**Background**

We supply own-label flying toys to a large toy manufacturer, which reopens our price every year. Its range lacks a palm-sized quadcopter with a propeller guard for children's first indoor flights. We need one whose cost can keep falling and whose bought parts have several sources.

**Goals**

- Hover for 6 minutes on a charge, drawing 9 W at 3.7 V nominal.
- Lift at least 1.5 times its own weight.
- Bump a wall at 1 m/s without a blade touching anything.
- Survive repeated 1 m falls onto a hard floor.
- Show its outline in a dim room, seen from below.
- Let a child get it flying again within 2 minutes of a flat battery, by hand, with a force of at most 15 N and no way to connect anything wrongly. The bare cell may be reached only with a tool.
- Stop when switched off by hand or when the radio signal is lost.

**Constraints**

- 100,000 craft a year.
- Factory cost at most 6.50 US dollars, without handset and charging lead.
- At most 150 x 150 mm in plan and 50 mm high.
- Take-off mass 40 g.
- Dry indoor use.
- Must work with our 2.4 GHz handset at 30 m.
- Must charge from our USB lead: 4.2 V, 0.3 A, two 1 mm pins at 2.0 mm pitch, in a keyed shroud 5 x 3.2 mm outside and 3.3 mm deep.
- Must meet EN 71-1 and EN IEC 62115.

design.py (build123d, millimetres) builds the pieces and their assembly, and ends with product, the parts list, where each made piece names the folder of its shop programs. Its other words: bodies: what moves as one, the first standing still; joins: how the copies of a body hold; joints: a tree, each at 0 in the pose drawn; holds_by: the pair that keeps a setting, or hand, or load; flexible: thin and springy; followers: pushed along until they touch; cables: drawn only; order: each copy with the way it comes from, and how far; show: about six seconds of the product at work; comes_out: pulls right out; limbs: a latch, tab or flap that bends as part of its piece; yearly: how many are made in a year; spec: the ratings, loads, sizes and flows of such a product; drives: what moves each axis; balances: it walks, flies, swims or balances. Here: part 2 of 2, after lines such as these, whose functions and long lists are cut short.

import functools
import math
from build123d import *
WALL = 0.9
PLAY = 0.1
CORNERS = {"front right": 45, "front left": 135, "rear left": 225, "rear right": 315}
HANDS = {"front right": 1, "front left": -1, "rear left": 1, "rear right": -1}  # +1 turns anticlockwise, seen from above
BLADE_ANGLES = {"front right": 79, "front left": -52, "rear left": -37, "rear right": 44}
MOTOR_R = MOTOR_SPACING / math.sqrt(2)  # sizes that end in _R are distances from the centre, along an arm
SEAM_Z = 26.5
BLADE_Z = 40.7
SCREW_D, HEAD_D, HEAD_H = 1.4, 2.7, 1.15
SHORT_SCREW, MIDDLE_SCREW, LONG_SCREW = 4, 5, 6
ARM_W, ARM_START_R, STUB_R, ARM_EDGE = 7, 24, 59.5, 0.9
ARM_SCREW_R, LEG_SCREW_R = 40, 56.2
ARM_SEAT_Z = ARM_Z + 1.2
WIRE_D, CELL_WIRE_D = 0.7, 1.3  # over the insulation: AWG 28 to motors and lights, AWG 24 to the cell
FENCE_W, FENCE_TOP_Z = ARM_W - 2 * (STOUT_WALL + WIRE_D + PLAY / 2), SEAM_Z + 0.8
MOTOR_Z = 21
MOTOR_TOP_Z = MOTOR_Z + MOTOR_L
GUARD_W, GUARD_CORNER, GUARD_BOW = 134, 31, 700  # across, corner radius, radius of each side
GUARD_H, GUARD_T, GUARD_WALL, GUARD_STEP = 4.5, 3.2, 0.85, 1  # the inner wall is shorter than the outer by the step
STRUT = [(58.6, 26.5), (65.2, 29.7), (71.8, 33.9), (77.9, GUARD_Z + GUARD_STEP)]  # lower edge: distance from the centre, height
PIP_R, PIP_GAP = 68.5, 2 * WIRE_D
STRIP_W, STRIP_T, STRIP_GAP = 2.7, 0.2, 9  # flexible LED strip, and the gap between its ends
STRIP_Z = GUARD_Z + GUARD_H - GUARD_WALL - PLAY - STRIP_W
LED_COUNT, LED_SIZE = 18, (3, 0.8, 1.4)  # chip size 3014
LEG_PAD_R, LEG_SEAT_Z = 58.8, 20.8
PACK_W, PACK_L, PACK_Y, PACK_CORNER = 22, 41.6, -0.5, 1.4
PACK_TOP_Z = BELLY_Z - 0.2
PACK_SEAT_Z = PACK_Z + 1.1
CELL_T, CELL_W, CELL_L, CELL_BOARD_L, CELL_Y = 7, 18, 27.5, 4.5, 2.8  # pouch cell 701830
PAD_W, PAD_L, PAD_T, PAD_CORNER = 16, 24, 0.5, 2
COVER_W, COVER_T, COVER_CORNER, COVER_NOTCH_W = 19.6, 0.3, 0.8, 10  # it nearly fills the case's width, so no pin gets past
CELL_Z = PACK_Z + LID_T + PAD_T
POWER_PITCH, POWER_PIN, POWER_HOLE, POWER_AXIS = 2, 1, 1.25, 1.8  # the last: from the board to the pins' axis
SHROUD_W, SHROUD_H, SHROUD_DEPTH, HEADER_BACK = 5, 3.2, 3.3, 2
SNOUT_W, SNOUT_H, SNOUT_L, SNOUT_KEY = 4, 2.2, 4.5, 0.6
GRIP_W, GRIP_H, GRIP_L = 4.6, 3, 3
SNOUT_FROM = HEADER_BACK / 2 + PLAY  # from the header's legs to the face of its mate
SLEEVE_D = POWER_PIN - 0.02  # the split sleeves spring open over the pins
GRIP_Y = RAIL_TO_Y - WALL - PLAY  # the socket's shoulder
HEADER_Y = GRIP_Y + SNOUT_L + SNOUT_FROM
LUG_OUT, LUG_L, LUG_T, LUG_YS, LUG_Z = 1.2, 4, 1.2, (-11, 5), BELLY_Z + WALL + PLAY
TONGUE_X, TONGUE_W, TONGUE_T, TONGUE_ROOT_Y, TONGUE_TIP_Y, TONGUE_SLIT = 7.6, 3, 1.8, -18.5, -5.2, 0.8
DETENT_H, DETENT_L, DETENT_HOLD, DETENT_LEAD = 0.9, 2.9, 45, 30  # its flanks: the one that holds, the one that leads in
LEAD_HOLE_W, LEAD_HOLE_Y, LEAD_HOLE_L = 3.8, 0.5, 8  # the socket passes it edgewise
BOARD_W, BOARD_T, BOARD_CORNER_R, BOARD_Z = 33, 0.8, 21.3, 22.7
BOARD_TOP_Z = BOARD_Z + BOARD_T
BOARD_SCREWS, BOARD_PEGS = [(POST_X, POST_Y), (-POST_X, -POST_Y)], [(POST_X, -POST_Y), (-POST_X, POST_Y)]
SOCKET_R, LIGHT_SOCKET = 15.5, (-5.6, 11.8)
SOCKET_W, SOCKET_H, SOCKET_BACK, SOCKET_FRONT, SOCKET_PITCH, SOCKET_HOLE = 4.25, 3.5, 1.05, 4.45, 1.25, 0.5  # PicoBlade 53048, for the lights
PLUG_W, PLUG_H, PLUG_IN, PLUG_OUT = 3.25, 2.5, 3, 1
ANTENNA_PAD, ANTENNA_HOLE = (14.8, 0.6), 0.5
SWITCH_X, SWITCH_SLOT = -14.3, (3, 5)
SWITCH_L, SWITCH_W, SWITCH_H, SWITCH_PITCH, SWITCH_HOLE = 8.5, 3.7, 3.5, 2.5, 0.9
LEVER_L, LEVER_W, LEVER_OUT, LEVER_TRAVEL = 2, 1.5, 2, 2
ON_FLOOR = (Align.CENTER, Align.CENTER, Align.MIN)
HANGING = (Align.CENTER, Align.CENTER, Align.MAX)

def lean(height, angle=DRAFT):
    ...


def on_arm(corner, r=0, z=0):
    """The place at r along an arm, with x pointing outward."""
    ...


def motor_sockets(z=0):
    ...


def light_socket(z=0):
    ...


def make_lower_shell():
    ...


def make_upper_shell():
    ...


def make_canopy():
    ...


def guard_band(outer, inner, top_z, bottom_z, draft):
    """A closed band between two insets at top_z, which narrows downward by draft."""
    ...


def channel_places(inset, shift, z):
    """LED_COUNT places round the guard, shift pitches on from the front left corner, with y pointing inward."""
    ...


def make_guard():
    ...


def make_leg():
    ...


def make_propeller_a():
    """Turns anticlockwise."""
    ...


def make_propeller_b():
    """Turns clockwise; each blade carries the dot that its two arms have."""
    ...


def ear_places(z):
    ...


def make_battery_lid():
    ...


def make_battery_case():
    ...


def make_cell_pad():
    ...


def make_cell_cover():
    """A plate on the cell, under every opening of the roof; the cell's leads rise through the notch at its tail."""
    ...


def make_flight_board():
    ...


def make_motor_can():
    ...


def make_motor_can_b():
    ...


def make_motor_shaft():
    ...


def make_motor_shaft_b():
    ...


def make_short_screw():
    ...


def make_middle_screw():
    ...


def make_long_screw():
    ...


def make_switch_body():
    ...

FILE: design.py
def make_switch_lever():
    with BuildPart() as lever:
        with Locations((-LEVER_TRAVEL / 2, 0, SWITCH_H - 0.95)):
            Box(LEVER_L, LEVER_W, LEVER_OUT + 0.95, align=ON_FLOOR)
    return lever.part


def make_light_socket():
    """1.25 mm right-angle socket; its pins stand on the origin, its mouth faces +x."""
    with BuildPart() as socket:
        with Locations((-SOCKET_BACK, 0, 0)):
            Box(SOCKET_BACK + SOCKET_FRONT, SOCKET_W, SOCKET_H, align=(Align.MIN, Align.CENTER, Align.MIN))
        with Locations((SOCKET_FRONT, 0, SOCKET_H / 2)):
            Box(PLUG_IN, PLUG_W, PLUG_H, align=(Align.MAX, Align.CENTER, Align.CENTER), mode=Mode.SUBTRACT)
            Box(PLUG_IN, 1.1, SOCKET_H, align=(Align.MAX, Align.CENTER, Align.MIN), mode=Mode.SUBTRACT)  # keyway
        with GridLocations(0, SOCKET_PITCH, 1, 2):
            Cylinder(0.2, BOARD_T + 0.6, align=HANGING)
    return socket.part


def make_light_plug():
    with BuildPart() as plug:
        with Locations((SOCKET_FRONT, 0, SOCKET_H / 2)):
            Box(PLUG_IN, PLUG_W + 0.02, PLUG_H + 0.02, align=(Align.MAX, Align.CENTER, Align.CENTER))
            Box(PLUG_IN, 0.9, SOCKET_H / 2 - 0.1, align=(Align.MAX, Align.CENTER, Align.MIN))  # key
            Box(PLUG_OUT, SOCKET_W, SOCKET_H - 0.3, align=(Align.MIN, Align.CENTER, Align.CENTER))
    return plug.part


def snout_section(grow=0):
    """The keyed section of the power connector, at its height over the board."""
    with BuildSketch() as section:
        with Locations((0, POWER_AXIS)):
            Rectangle(SNOUT_W + grow, SNOUT_H + grow)
        chamfer(section.vertices().group_by(Axis.Y)[0], SNOUT_KEY)
    return section.sketch


def power_header():
    """The shrouded right-angle header; its legs stand on the origin, its mouth faces +x."""
    inside, mouth_x = snout_section(PLAY), HEADER_BACK / 2 + SHROUD_DEPTH
    with BuildPart() as header:
        Box(HEADER_BACK, SHROUD_W, POWER_AXIS, align=ON_FLOOR)
        with Locations((mouth_x, 0, POWER_AXIS)):
            Box(HEADER_BACK + SHROUD_DEPTH, SHROUD_W, SHROUD_H, align=(Align.MAX, Align.CENTER, Align.CENTER))
        with BuildSketch(Plane.YZ.offset(mouth_x)):
            add(inside)
        extrude(amount=-SHROUD_DEPTH, mode=Mode.SUBTRACT)
        chamfer(header.faces().sort_by(Axis.X)[-1].inner_wires().edges(), 0.2)
        with BuildSketch(Plane.YZ.offset(HEADER_BACK / 2)):
            with Locations((0, POWER_AXIS)), GridLocations(POWER_PITCH, 0, 2, 1):
                Circle(POWER_PIN / 2)
        extrude(amount=SHROUD_DEPTH - 0.5)
        with GridLocations(0, POWER_PITCH, 1, 2):
            Cylinder(POWER_PIN / 2, BOARD_T + 0.6, align=HANGING)
    return header.part


def power_mate():
    """Its mate on the leads, about the same origin: a chamfered snout with two sleeves, and a grip."""
    snout, face = snout_section(), Plane.YZ.offset(SNOUT_FROM)
    with BuildPart() as mate:
        with BuildSketch(face):
            add(snout)
        extrude(amount=SNOUT_L)
        chamfer(mate.edges().group_by(Axis.X)[0], 0.3)
        with Locations((SNOUT_FROM + SNOUT_L, 0, POWER_AXIS)):
            Box(GRIP_L, GRIP_W, GRIP_H, align=(Align.MIN, Align.CENTER, Align.CENTER))
        with BuildSketch(face):
            with Locations((0, POWER_AXIS)), GridLocations(POWER_PITCH, 0, 2, 1):
                Circle(SLEEVE_D / 2)
        extrude(amount=SHROUD_DEPTH, mode=Mode.SUBTRACT)
    return mate.part


def make_battery_header():
    return power_header()


def make_battery_socket():
    return power_mate()


def make_lead_socket():
    return power_header()


def make_lead_plug():
    return power_mate()


def make_cell():
    """The pouch, with its protection board under tape at the -y end."""
    with BuildPart() as cell:
        Box(CELL_W, CELL_L, CELL_T, align=ON_FLOOR)
        fillet(cell.edges().filter_by(Axis.Y), 1.2)
        with Locations((0, -CELL_L / 2, CELL_T / 2)):
            Box(CELL_W - 1.5, CELL_BOARD_L, 3.6, align=(Align.CENTER, Align.MAX, Align.CENTER))
    return cell.part


STRIP_INSET = GUARD_WALL - lean(PLAY + STRIP_W / 2)


def make_led_strip():
    """The tape stands on edge against the guard's outer wall; its ends leave a gap at the front left corner."""
    band = guard_band(STRIP_INSET, STRIP_INSET + STRIP_T, STRIP_Z + STRIP_W, STRIP_Z, 0)
    with BuildPart() as strip:
        add(band)
        with Locations(on_arm("front left", GUARD_W * 0.6, STRIP_Z) * Pos(Y=STRIP_GAP / 2 - 3)):
            Box(10, STRIP_GAP, STRIP_W, align=ON_FLOOR, mode=Mode.SUBTRACT)
    return strip.part


def make_strip_led():
    with BuildPart() as led:
        Box(*LED_SIZE, align=(Align.CENTER, Align.MIN, Align.CENTER))
    return led.part


UPSIDE_DOWN = Rot(180, 0, 0)
SWITCH_PLACE = Pos(SWITCH_X, 0, BOARD_Z) * Rot(0, 0, 90) * UPSIDE_DOWN
DOCK_PLACE = Pos(0, HEADER_Y, BOARD_Z) * Rot(0, 0, -90) * UPSIDE_DOWN


def rotor_place(corner):
    return Location(on_arm(corner, MOTOR_R, BLADE_Z).position, (0, 0, BLADE_ANGLES[corner]))


if __name__ == "__main__":
    leg, propeller_a, propeller_b = make_leg(), make_propeller_a(), make_propeller_b()
    can, shaft, can_b, shaft_b = make_motor_can(), make_motor_shaft(), make_motor_can_b(), make_motor_shaft_b()
    socket, plug, led = make_lead_socket(), make_lead_plug(), make_strip_led()
    short_screw, middle_screw, long_screw = make_short_screw(), make_middle_screw(), make_long_screw()
    assembly = Compound(children=[
        Location() * make_lower_shell(),  # Lower shell-1
        Location() * make_upper_shell(),  # Upper shell-1
        Location() * make_canopy(),  # Canopy-1
        Location() * make_guard(),  # Guard-1
        *[on_arm(corner) * leg for corner in CORNERS],  # Leg
        *[rotor_place(corner) * propeller_a for corner in CORNERS if HANDS[corner] > 0],  # Propeller A
        *[rotor_place(corner) * propeller_b for corner in CORNERS if HANDS[corner] < 0],  # Propeller B
        *[on_arm(corner, MOTOR_R, MOTOR_TOP_Z) * can for corner in CORNERS if HANDS[corner] > 0],  # Motor can
        *[on_arm(corner, MOTOR_R, MOTOR_TOP_Z) * shaft for corner in CORNERS if HANDS[corner] > 0],  # Motor shaft
        *[on_arm(corner, MOTOR_R, MOTOR_TOP_Z) * can_b for corner in CORNERS if HANDS[corner] < 0],  # Motor can B
        *[on_arm(corner, MOTOR_R, MOTOR_TOP_Z) * shaft_b for corner in CORNERS if HANDS[corner] < 0],  # Motor shaft B
        Location((0, 0, BOARD_Z)) * make_flight_board(),  # Flight board-1
        SWITCH_PLACE * make_switch_body(),  # Switch body-1
        SWITCH_PLACE * make_switch_lever(),  # Switch lever-1
        DOCK_PLACE * make_battery_header(),  # Battery header-1
        *[place * socket for place in motor_sockets(BOARD_TOP_Z)],  # Lead socket
        *[place * plug for place in motor_sockets(BOARD_TOP_Z)],  # Lead plug
        light_socket(BOARD_TOP_Z) * make_light_socket(),  # Light socket-1
        light_socket(BOARD_TOP_Z) * make_light_plug(),  # Light plug-1
        Location() * make_led_strip(),  # LED strip-1
        *[place * led for place in channel_places(STRIP_INSET + STRIP_T + 0.01, 0.5, STRIP_Z + STRIP_W / 2)],  # Strip LED
        Location() * make_battery_case(),  # Battery case-1
        Location() * make_battery_lid(),  # Battery lid-1
        Location((0, CELL_Y, CELL_Z - PAD_T)) * make_cell_pad(),  # Cell pad-1
        Location((0, CELL_Y, CELL_Z)) * make_cell(),  # Cell-1
        Location((0, 0, CELL_Z + CELL_T)) * make_cell_cover(),  # Cell cover-1
        DOCK_PLACE * make_battery_socket(),  # Battery socket-1
        *[on_arm(corner, ARM_SCREW_R, ARM_SEAT_Z) * UPSIDE_DOWN * short_screw for corner in CORNERS],  # Arm screw
        *[on_arm(corner, LEG_SCREW_R, LEG_SEAT_Z) * UPSIDE_DOWN * long_screw for corner in CORNERS],  # Leg screw
        *[Location(p) * UPSIDE_DOWN * middle_screw for p in ear_places(PACK_SEAT_Z)],  # Pack screw
        *[Location((x, y, BOARD_TOP_Z)) * short_screw for x, y in BOARD_SCREWS],  # Board screw
    ])


# ======================================================================== product

MOTOR = "coreless motor 716 CCW, 7 x 16.5, shaft 1, 3.7 V, 46000 rpm, white and black leads"
MOTOR_B = "coreless motor 716 CW, 7 x 16.5, shaft 1, 3.7 V, 46000 rpm, red and blue leads"
POWER = "2 poles, 2.0 mm pitch, 1 mm pins, keyed, 9 A (15 A peak)"
SWITCH = "slide switch SPDT, 8.5 x 3.7, 2 mm travel, lever 2"
LIGHTS = "flexible LED strip 2.7 wide, without adhesive back, 18 colour LEDs, 3.7 V 0.4 W"


def moulded(folder, material="ABS", finish="white plastic"):
    return {"folder": folder, "material": material, "finish": finish}


def copies(piece, count):
    return [f"{piece}-{k + 1}" for k in range(count)]


def lead(d, finish, body, stations, place=Location()):
    """A wire through (point, heading) stations, which are given in the frame of place."""
    turn = Location((0, 0, 0), place.orientation)
    through = [[body, list((place * Pos(*point)).position), list((turn * Pos(*heading)).position.normalized())] for point, heading in stations]
    return {"d": d, "finish": finish, "through": through}


UP, DOWN, OUT, IN, FORE, AFT = (0, 0, 1), (0, 0, -1), (1, 0, 0), (-1, 0, 0), (0, 1, 0), (0, -1, 0)
PLUG_Z, PLUG_BACK = BOARD_TOP_Z + SOCKET_H / 2, SOCKET_FRONT + PLUG_OUT
GROOVE_Y, GROOVE_Z = (FENCE_W + WIRE_D) / 2, ARM_SEAT_Z + WALL + WIRE_D / 2 + PLAY  # beside the fences of an arm screw


def motor_lead(corner, side, finish):
    """From the brush cap: a loop under the can, up beside it, through the groove by the screw boss and along the arm to its plug."""
    plug_r, plug_z = SOCKET_R + SNOUT_FROM + SNOUT_L + GRIP_L, BOARD_TOP_Z + POWER_AXIS
    return lead(WIRE_D, finish, "frame", [
        ((MOTOR_R + 0.6, side * 0.9, MOTOR_Z + 0.4), (-0.1, 0, -1)),
        ((MOTOR_R - 1.6, side * 0.9, MOTOR_Z - 1.55), IN),
        ((MOTOR_R - 3.75, side * 1.2, MOTOR_Z + 0.6), (0, side * 0.15, 1)),
        ((MOTOR_R - 3.55, side * 1.65, GROOVE_Z - 2), (0, side * 0.3, 1)),
        ((MOTOR_R - 5.8, side * GROOVE_Y, GROOVE_Z + 0.2), IN),
        ((ARM_SCREW_R - 2.6, side * GROOVE_Y, GROOVE_Z), IN),
        ((ARM_START_R + 5, side * POWER_PITCH / 2, plug_z - 0.4), IN),
        ((plug_r, side * POWER_PITCH / 2, plug_z), IN),
    ], on_arm(corner))


def light_lead(side, finish):
    """From its plug over a motor plug, along the front left arm in the same groove, round the motor, up the strut and into the guard's channel."""
    x, y = LIGHT_SOCKET[0] - side * SOCKET_PITCH / 2, LIGHT_SOCKET[1] + PLUG_BACK
    low_z, high_z, lift = GROOVE_Z + WIRE_D + 0.2, SEAM_Z + WIRE_D / 2 + PLAY, 0.92 + side * 0.46
    (root_r, root_z), (knee_r, knee_z), (shin_r, shin_z), (end_r, end_z) = STRUT
    in_body = lead(WIRE_D, finish, "frame", [
        ((x, y, PLUG_Z), FORE),
        ((x - 2.6, y + 2.6 - side * 0.1, PLUG_Z + 0.5 - side * 0.35), (-1, 0, 0.3)),
        ((-14.5, 18.8 - side * 0.4, SEAM_Z + 0.75), (-1, 0, 0.05)),
    ])
    along_arm = lead(WIRE_D, finish, "frame", [
        ((ARM_START_R + 7, side * 0.7 - 0.3, SEAM_Z), (1, 0.1 * (1 + side), -0.15)),
        ((ARM_SCREW_R - 2.6, side * GROOVE_Y, low_z), OUT),
        ((MOTOR_R - 4.45, side * (GROOVE_Y - 0.05), low_z), OUT),
        ((MOTOR_R - 2.9, side * 2.6, low_z), (0.9, side, 0)),
        ((MOTOR_R, side * 4, low_z + 0.2), (1, 0, 0.15)),
        ((MOTOR_R + 3.1, side * 2.6, high_z - 0.1), (1, -side * 0.9, 0.2)),
        ((MOTOR_R + 5.5, side * 1.85, high_z), OUT),
        ((LEG_SCREW_R - 0.2, side * 1.9, high_z), (1, 0, 0.05)),
        ((root_r + 0.6, side * 1.15, root_z + 1), (1, -side * 0.25, 0.35)),
        ((knee_r, side * 0.45, knee_z + 1), (1, 0, 0.55)),
        ((PIP_R, side * WIRE_D / 2, (knee_z + shin_z) / 2 + 0.9), (1, 0, 0.63)),
        ((shin_r + 0.6, side * 0.3 - 0.4, shin_z + 1.2 + side * 0.3), (1, -0.15 - side * 0.08, 0.75 + side * 0.06)),
        ((end_r - 1.7, -0.9, end_z - 1.9 + lift), (1, 0, 0.9)),
        ((end_r + 0.95, 2.2, end_z - 0.1 + lift), (-0.08, 1, 0.1)),
        ((end_r + 0.5, STRIP_GAP - 2, end_z + lift), (-0.15, 1, 0)),
    ], on_arm("front left"))
    return {**in_body, "through": in_body["through"] + along_arm["through"]}


def cell_lead(side, finish):
    """From the protection board, back over the cell's cover and up to the socket."""
    y, z, over_z = CELL_Y - CELL_L / 2 - CELL_BOARD_L, CELL_Z + CELL_T / 2, CELL_Z + CELL_T + COVER_T + 0.95
    x = side * POWER_PITCH / 2
    return lead(CELL_WIRE_D, finish, "pack", [
        ((side * 7.5, y, z), AFT),
        ((side * 4.25, y - 3.9, (z + over_z) / 2), (-side * 6.5, 0, over_z - z)),
        ((x, y, over_z), FORE),
        ((x, LEAD_HOLE_Y - LEAD_HOLE_L / 2, over_z), FORE),
        ((x, GRIP_Y - GRIP_L, BOARD_Z - POWER_AXIS), FORE),
    ])


def rotor_parts(corner, k):
    """The can, shaft and propeller of the k-th corner; B turns clockwise."""
    motor, propeller = ("", "A") if HANDS[corner] > 0 else (" B", "B")
    return f"Motor can{motor}-{k // 2 + 1}", f"Motor shaft{motor}-{k // 2 + 1}", f"Propeller {propeller}-{k // 2 + 1}"


ROTORS = {corner: rotor_parts(corner, k) for k, corner in enumerate(CORNERS)}
LEAD_COLOURS = {-1: ("red pvc", "blue pvc"), 1: ("white pvc", "black pvc")}
SOCKETS, PLUGS = [*copies("Lead socket", 4), "Light socket-1"], [*copies("Lead plug", 4), "Light plug-1"]
DETENTS = {"left detent": -TONGUE_X, "right detent": TONGUE_X}
PACK = ["Battery case-1", "Battery lid-1", "Cell pad-1", "Cell-1", "Cell cover-1", "Battery socket-1", *copies("Pack screw", 4)]


def spin(turns):
    return {f"{corner} rotor": 360 * turns * hand for corner, hand in HANDS.items()}


def put(names, way, travel):
    return {"put": names, "from": list(way), "travel": travel}


def plug_in(name, place, depth):
    way = Location((0, 0, 0), place.orientation) * Pos(depth + 0.2, 0, 0)
    return {"put": [name], "path": [list(way.position), [0, 0, 25]]}


product = {
    "name": "Mini quadcopter with lit propeller guard",
    "yearly": 100000,
    "pieces": {
        "Lower shell": moulded("lower_shell"),
        "Upper shell": moulded("upper_shell"),
        "Canopy": moulded("canopy", finish="#c0281e plastic"),
        "Guard": moulded("guard", "PA6"),
        "Leg": moulded("leg", "PA6"),
        "Propeller A": moulded("propeller_a", "PP", "black plastic"),
        "Propeller B": moulded("propeller_b", "PP", "black plastic"),
        "Battery case": moulded("battery_case"),
        "Battery lid": moulded("battery_lid"),
        "Cell pad": {"folder": "cell_pad", "material": "foam", "finish": "black foam"},
        "Cell cover": {"folder": "cell_cover", "material": "FR4", "finish": "black plastic"},
        "Flight board": {"folder": "flight_board", "material": "FR4", "finish": "black plastic"},
        "Motor can": {"bought": MOTOR, "material": "steel, nickel plated", "finish": "nickel", "grams": 2.5},
        "Motor shaft": {"bought": MOTOR, "material": "stainless steel", "finish": "steel", "grams": 0.15},
        "Motor can B": {"bought": MOTOR_B, "material": "steel, nickel plated", "finish": "nickel", "grams": 2.5},
        "Motor shaft B": {"bought": MOTOR_B, "material": "stainless steel", "finish": "steel", "grams": 0.15},
        "Switch body": {"bought": SWITCH, "material": "steel", "finish": "blackened steel", "grams": 0.24},
        "Switch lever": {"bought": SWITCH, "material": "pom", "finish": "black plastic", "grams": 0.04},
        "Battery header": {"bought": f"battery connector header, shrouded, right angle, {POWER}", "material": "nylon, brass", "finish": "black plastic", "grams": 0.1},
        "Battery socket": {"bought": f"battery connector socket, {POWER}", "material": "nylon, brass", "finish": "black plastic", "grams": 0.15},
        "Lead socket": {"bought": f"board connector socket, shrouded, right angle, {POWER}", "material": "nylon, brass", "finish": "black plastic", "grams": 0.1},
        "Lead plug": {"bought": f"crimp connector plug, {POWER}", "material": "nylon, brass", "finish": "black plastic", "grams": 0.15},
        "Light socket": {"bought": "board connector socket, 2 poles, 1.25 mm pitch, right angle, keyed, 1 A", "material": "nylon, brass", "finish": "#ece6d2 plastic", "grams": 0.07},
        "Light plug": {"bought": "crimp connector plug, 2 poles, 1.25 mm pitch, keyed, 1 A", "material": "nylon, brass", "finish": "white plastic", "grams": 0.04},
        "Cell": {"bought": "lithium polymer pouch cell 701830, 3.7 V, 300 mAh, 25C (50C burst), with protection board and thermistor", "material": "foil pouch, lithium polymer", "finish": "silver foil", "grams": 7.5},
        "LED strip": {"bought": LIGHTS, "material": "polyimide, copper", "finish": "#b98a58 plastic", "grams": 0.7, "flexible": True},
        "Strip LED": {"bought": LIGHTS, "material": "epoxy", "finish": "#fff6dc plastic", "grams": 0.005},
        "Arm screw": {"bought": f"TAPPING {SCREW_D}x{SHORT_SCREW}"},
        "Board screw": {"bought": f"TAPPING {SCREW_D}x{SHORT_SCREW}"},
        "Leg screw": {"bought": f"TAPPING {SCREW_D}x{LONG_SCREW}"},
        "Pack screw": {"bought": f"TAPPING {SCREW_D}x{MIDDLE_SCREW}"},
    },
    "bodies": {
        "frame": ["Lower shell-1"],
        **{f"{corner} rotor": [shaft, propeller] for corner, (_, shaft, propeller) in ROTORS.items()},
        "lever": ["Switch lever-1"],
        "pack": PACK,
    },
    "joins": [
        *[[can, "Lower shell-1", "press"] for can, _, _ in ROTORS.values()],  # on crush beads, and shut in between ledge and turret
        *[[propeller, shaft, "press"] for _, shaft, propeller in ROTORS.values()],  # on crush beads
        ["Upper shell-1", "Lower shell-1", "press"],  # four pins in hexagon sockets, besides the arm screws
        *[[part, "Flight board-1", "solder"] for part in ["Switch body-1", "Battery header-1", *SOCKETS]],
        *[[plug, socket, "press"] for plug, socket in zip(PLUGS, SOCKETS)],  # the bought pair's own friction lock
        ["Canopy-1", "Upper shell-1", "snap"],
        ["LED strip-1", "Guard-1", "glue"],  # it goes in dry and springs behind the barbs; then a drop of glue at each end and corner
        *[[led, "LED strip-1", "solder"] for led in copies("Strip LED", LED_COUNT)],
        ["Battery socket-1", "Battery case-1", "glue"],
        ["Cell pad-1", "Battery lid-1", "glue"],  # the pad is adhesive on both faces
        ["Cell-1", "Cell pad-1", "glue"],
        ["Cell cover-1", "Cell-1", "glue"],
    ],
    "joints": [
        *[{"name": f"{corner} rotor", "type": "hinge", "on": "frame", "moves": f"{corner} rotor", "at": list(on_arm(corner, MOTOR_R, MOTOR_TOP_Z).position), "axis": UP} for corner in CORNERS],
        {"name": "switch", "type": "slide", "on": "frame", "moves": "lever", "at": [SWITCH_X, 0, BOARD_Z - SWITCH_H], "axis": FORE, "range": [0, LEVER_TRAVEL]},
        {"name": "battery", "type": "slide", "on": "frame", "moves": "pack", "at": [0, 0, LUG_Z], "axis": AFT, "range": [0, PACK_L], "comes_out": True, "holds_by": ["left detent", "Lower shell-1"]},
    ],
    "limbs": [
        {"name": name, "of": "Battery case-1", "at": [x, TONGUE_ROOT_Y, PACK_TOP_Z - TONGUE_T / 2], "axis": IN, "range": [0, 4],
         "box": [[x - TONGUE_W / 2 - 0.3, TONGUE_ROOT_Y, PACK_TOP_Z - TONGUE_T - 0.2], [x + TONGUE_W / 2 + 0.3, TONGUE_TIP_Y + 0.3, PACK_TOP_Z + DETENT_H + 0.2]]}
        for name, x in DETENTS.items()
    ],
    "followers": [{"joint": name, "between": [name, "Lower shell-1"], "toward": -1} for name in DETENTS],
    # Direct drive, 0.75 mN m an ampere: rated 0.9 mN m at 1.3 A, 2.9 mN m at stall. A propeller takes 0.74 mN m at 29,000 rpm; at 3.7 V the four lift 76 g.
    "drives": [{"joint": f"{corner} rotor", "by": [can, shaft], "rated": 0.0009, "peak": 0.0029, "speed": 29000 * 6, "brake": False} for corner, (can, shaft, _) in ROTORS.items()],
    "balances": True,
    # Rails: VBAT, 3.7 V from the cell, through its two AWG 24 leads, the socket and the header J1. The cell gives 7.5 A, and 15 A in a burst; the connector bears 9 and 15 A.
    #   VM, 3.7 V, 5.3 A at full throttle: VBAT behind the main MOSFET Q6, which the slide switch SW1 opens and shuts; this is the stop.
    #   +3V0, 50 mA, from the regulator U1: controller U2, inertial sensor U3, receiver U4 with the antenna wire on J7.
    #   VM enables U1; the divider R7, R8 drains VM when the switch is off, so this rail goes down with it.
    # Motors: 1.3 A each from VM, 5 A low-side MOSFETs Q1 to Q4 with flyback diodes, 9 A sockets J2 to J5, AWG 28 leads. No brakes or encoders.
    #   The red or white lead is on pin 1, VM; the motor's version, CW or CCW, sets the way it turns.
    #   At standstill a motor takes 3.9 A; with MOSFET and shunt in series 3.7 A, or 14.8 A for all four, which cell and plugs bear as a burst.
    #   The 10 milliohm shunts R12 to R15 give each motor's current to an analogue input of U2. Its firmware, which is not part of this design,
    #   holds each motor to 1.8 A (7.3 A in all), and stops all four if one takes a standstill's current for its duty for 0.3 s.
    # Lights: 0.1 A from VM, MOSFET Q5, socket J6, a red and a black lead along the front left strut.
    # Charging: off the craft, by the USB charging lead (4.2 V, 0.3 A), a unit of its own like the handset; its shroud goes over the socket's keyed snout.
    "cables": [
        *[motor_lead(corner, side, finish) for corner in CORNERS for side, finish in zip((-1, 1), LEAD_COLOURS[HANDS[corner]])],
        light_lead(-1, "red pvc"),
        light_lead(1, "black pvc"),
        cell_lead(1, "red silicone"),
        cell_lead(-1, "black silicone"),
        lead(0.6, "white pvc", "frame", [((0, 0, 0), UP), ((0, 0, 2), UP), ((-5, 0, 8), (-1, 0, 0.4)), ((-25, 0, 9.5), IN)], Pos(*ANTENNA_PAD, BOARD_TOP_Z)),  # antenna
    ],
    "order": [
        {"put": ["Lower shell-1"]},
        {"group": "board", "steps": [
            {"put": ["Flight board-1"]},
            put(SOCKETS, UP, 10),
            put(["Switch body-1", "Switch lever-1"], DOWN, 10),
            put(["Battery header-1"], DOWN, 10),
        ]},
        put(["@board"], UP, 20),
        put(copies("Board screw", 2), UP, 15),
        *[put([can, shaft], UP, 25) for can, shaft, _ in ROTORS.values()],
        *[plug_in(plug, place, SHROUD_DEPTH) for plug, place in zip(PLUGS, motor_sockets())],
        {"group": "guard", "steps": [{"put": ["Guard-1"]}, put(["LED strip-1", *copies("Strip LED", LED_COUNT)], DOWN, 20)]},
        put(["@guard"], UP, 25),
        plug_in("Light plug-1", light_socket(), PLUG_IN),
        put(copies("Leg", 4), DOWN, 10),
        put(copies("Leg screw", 4), DOWN, 30),
        put(["Upper shell-1"], UP, 25),
        put(copies("Arm screw", 4), DOWN, 30),
        put(["Canopy-1"], UP, 20),
        put([propeller for _, _, propeller in ROTORS.values()], UP, 10),
        {"group": "pack", "steps": [
            {"put": ["Battery lid-1"]},
            put(["Cell pad-1"], UP, 10),
            put(["Cell-1"], UP, 10),
            put(["Cell cover-1"], UP, 10),  # the leads are held back at the tail, then laid over it
            put(["Battery case-1"], UP, 15),
            put(["Battery socket-1"], UP, 10),  # it comes crimped to the cell's leads, and is passed up through the roof first
            put(copies("Pack screw", 4), DOWN, 10),
        ]},
        put(["@pack"], AFT, 90),
    ],
    "show": [
        {"move": {"switch": LEVER_TRAVEL}, "seconds": 0.6},
        {"light": True, "seconds": 0.6},
        {"move": spin(2), "seconds": 1.5},
        {"move": spin(14), "seconds": 3.3, "steady": True},
    ],
    "spec": {"size": [GUARD_W, GUARD_W, None], "grams": 40, "volts": 3.7, "watts": 9, "run_hours": 0.1},  # watts and hours are those of hovering
}
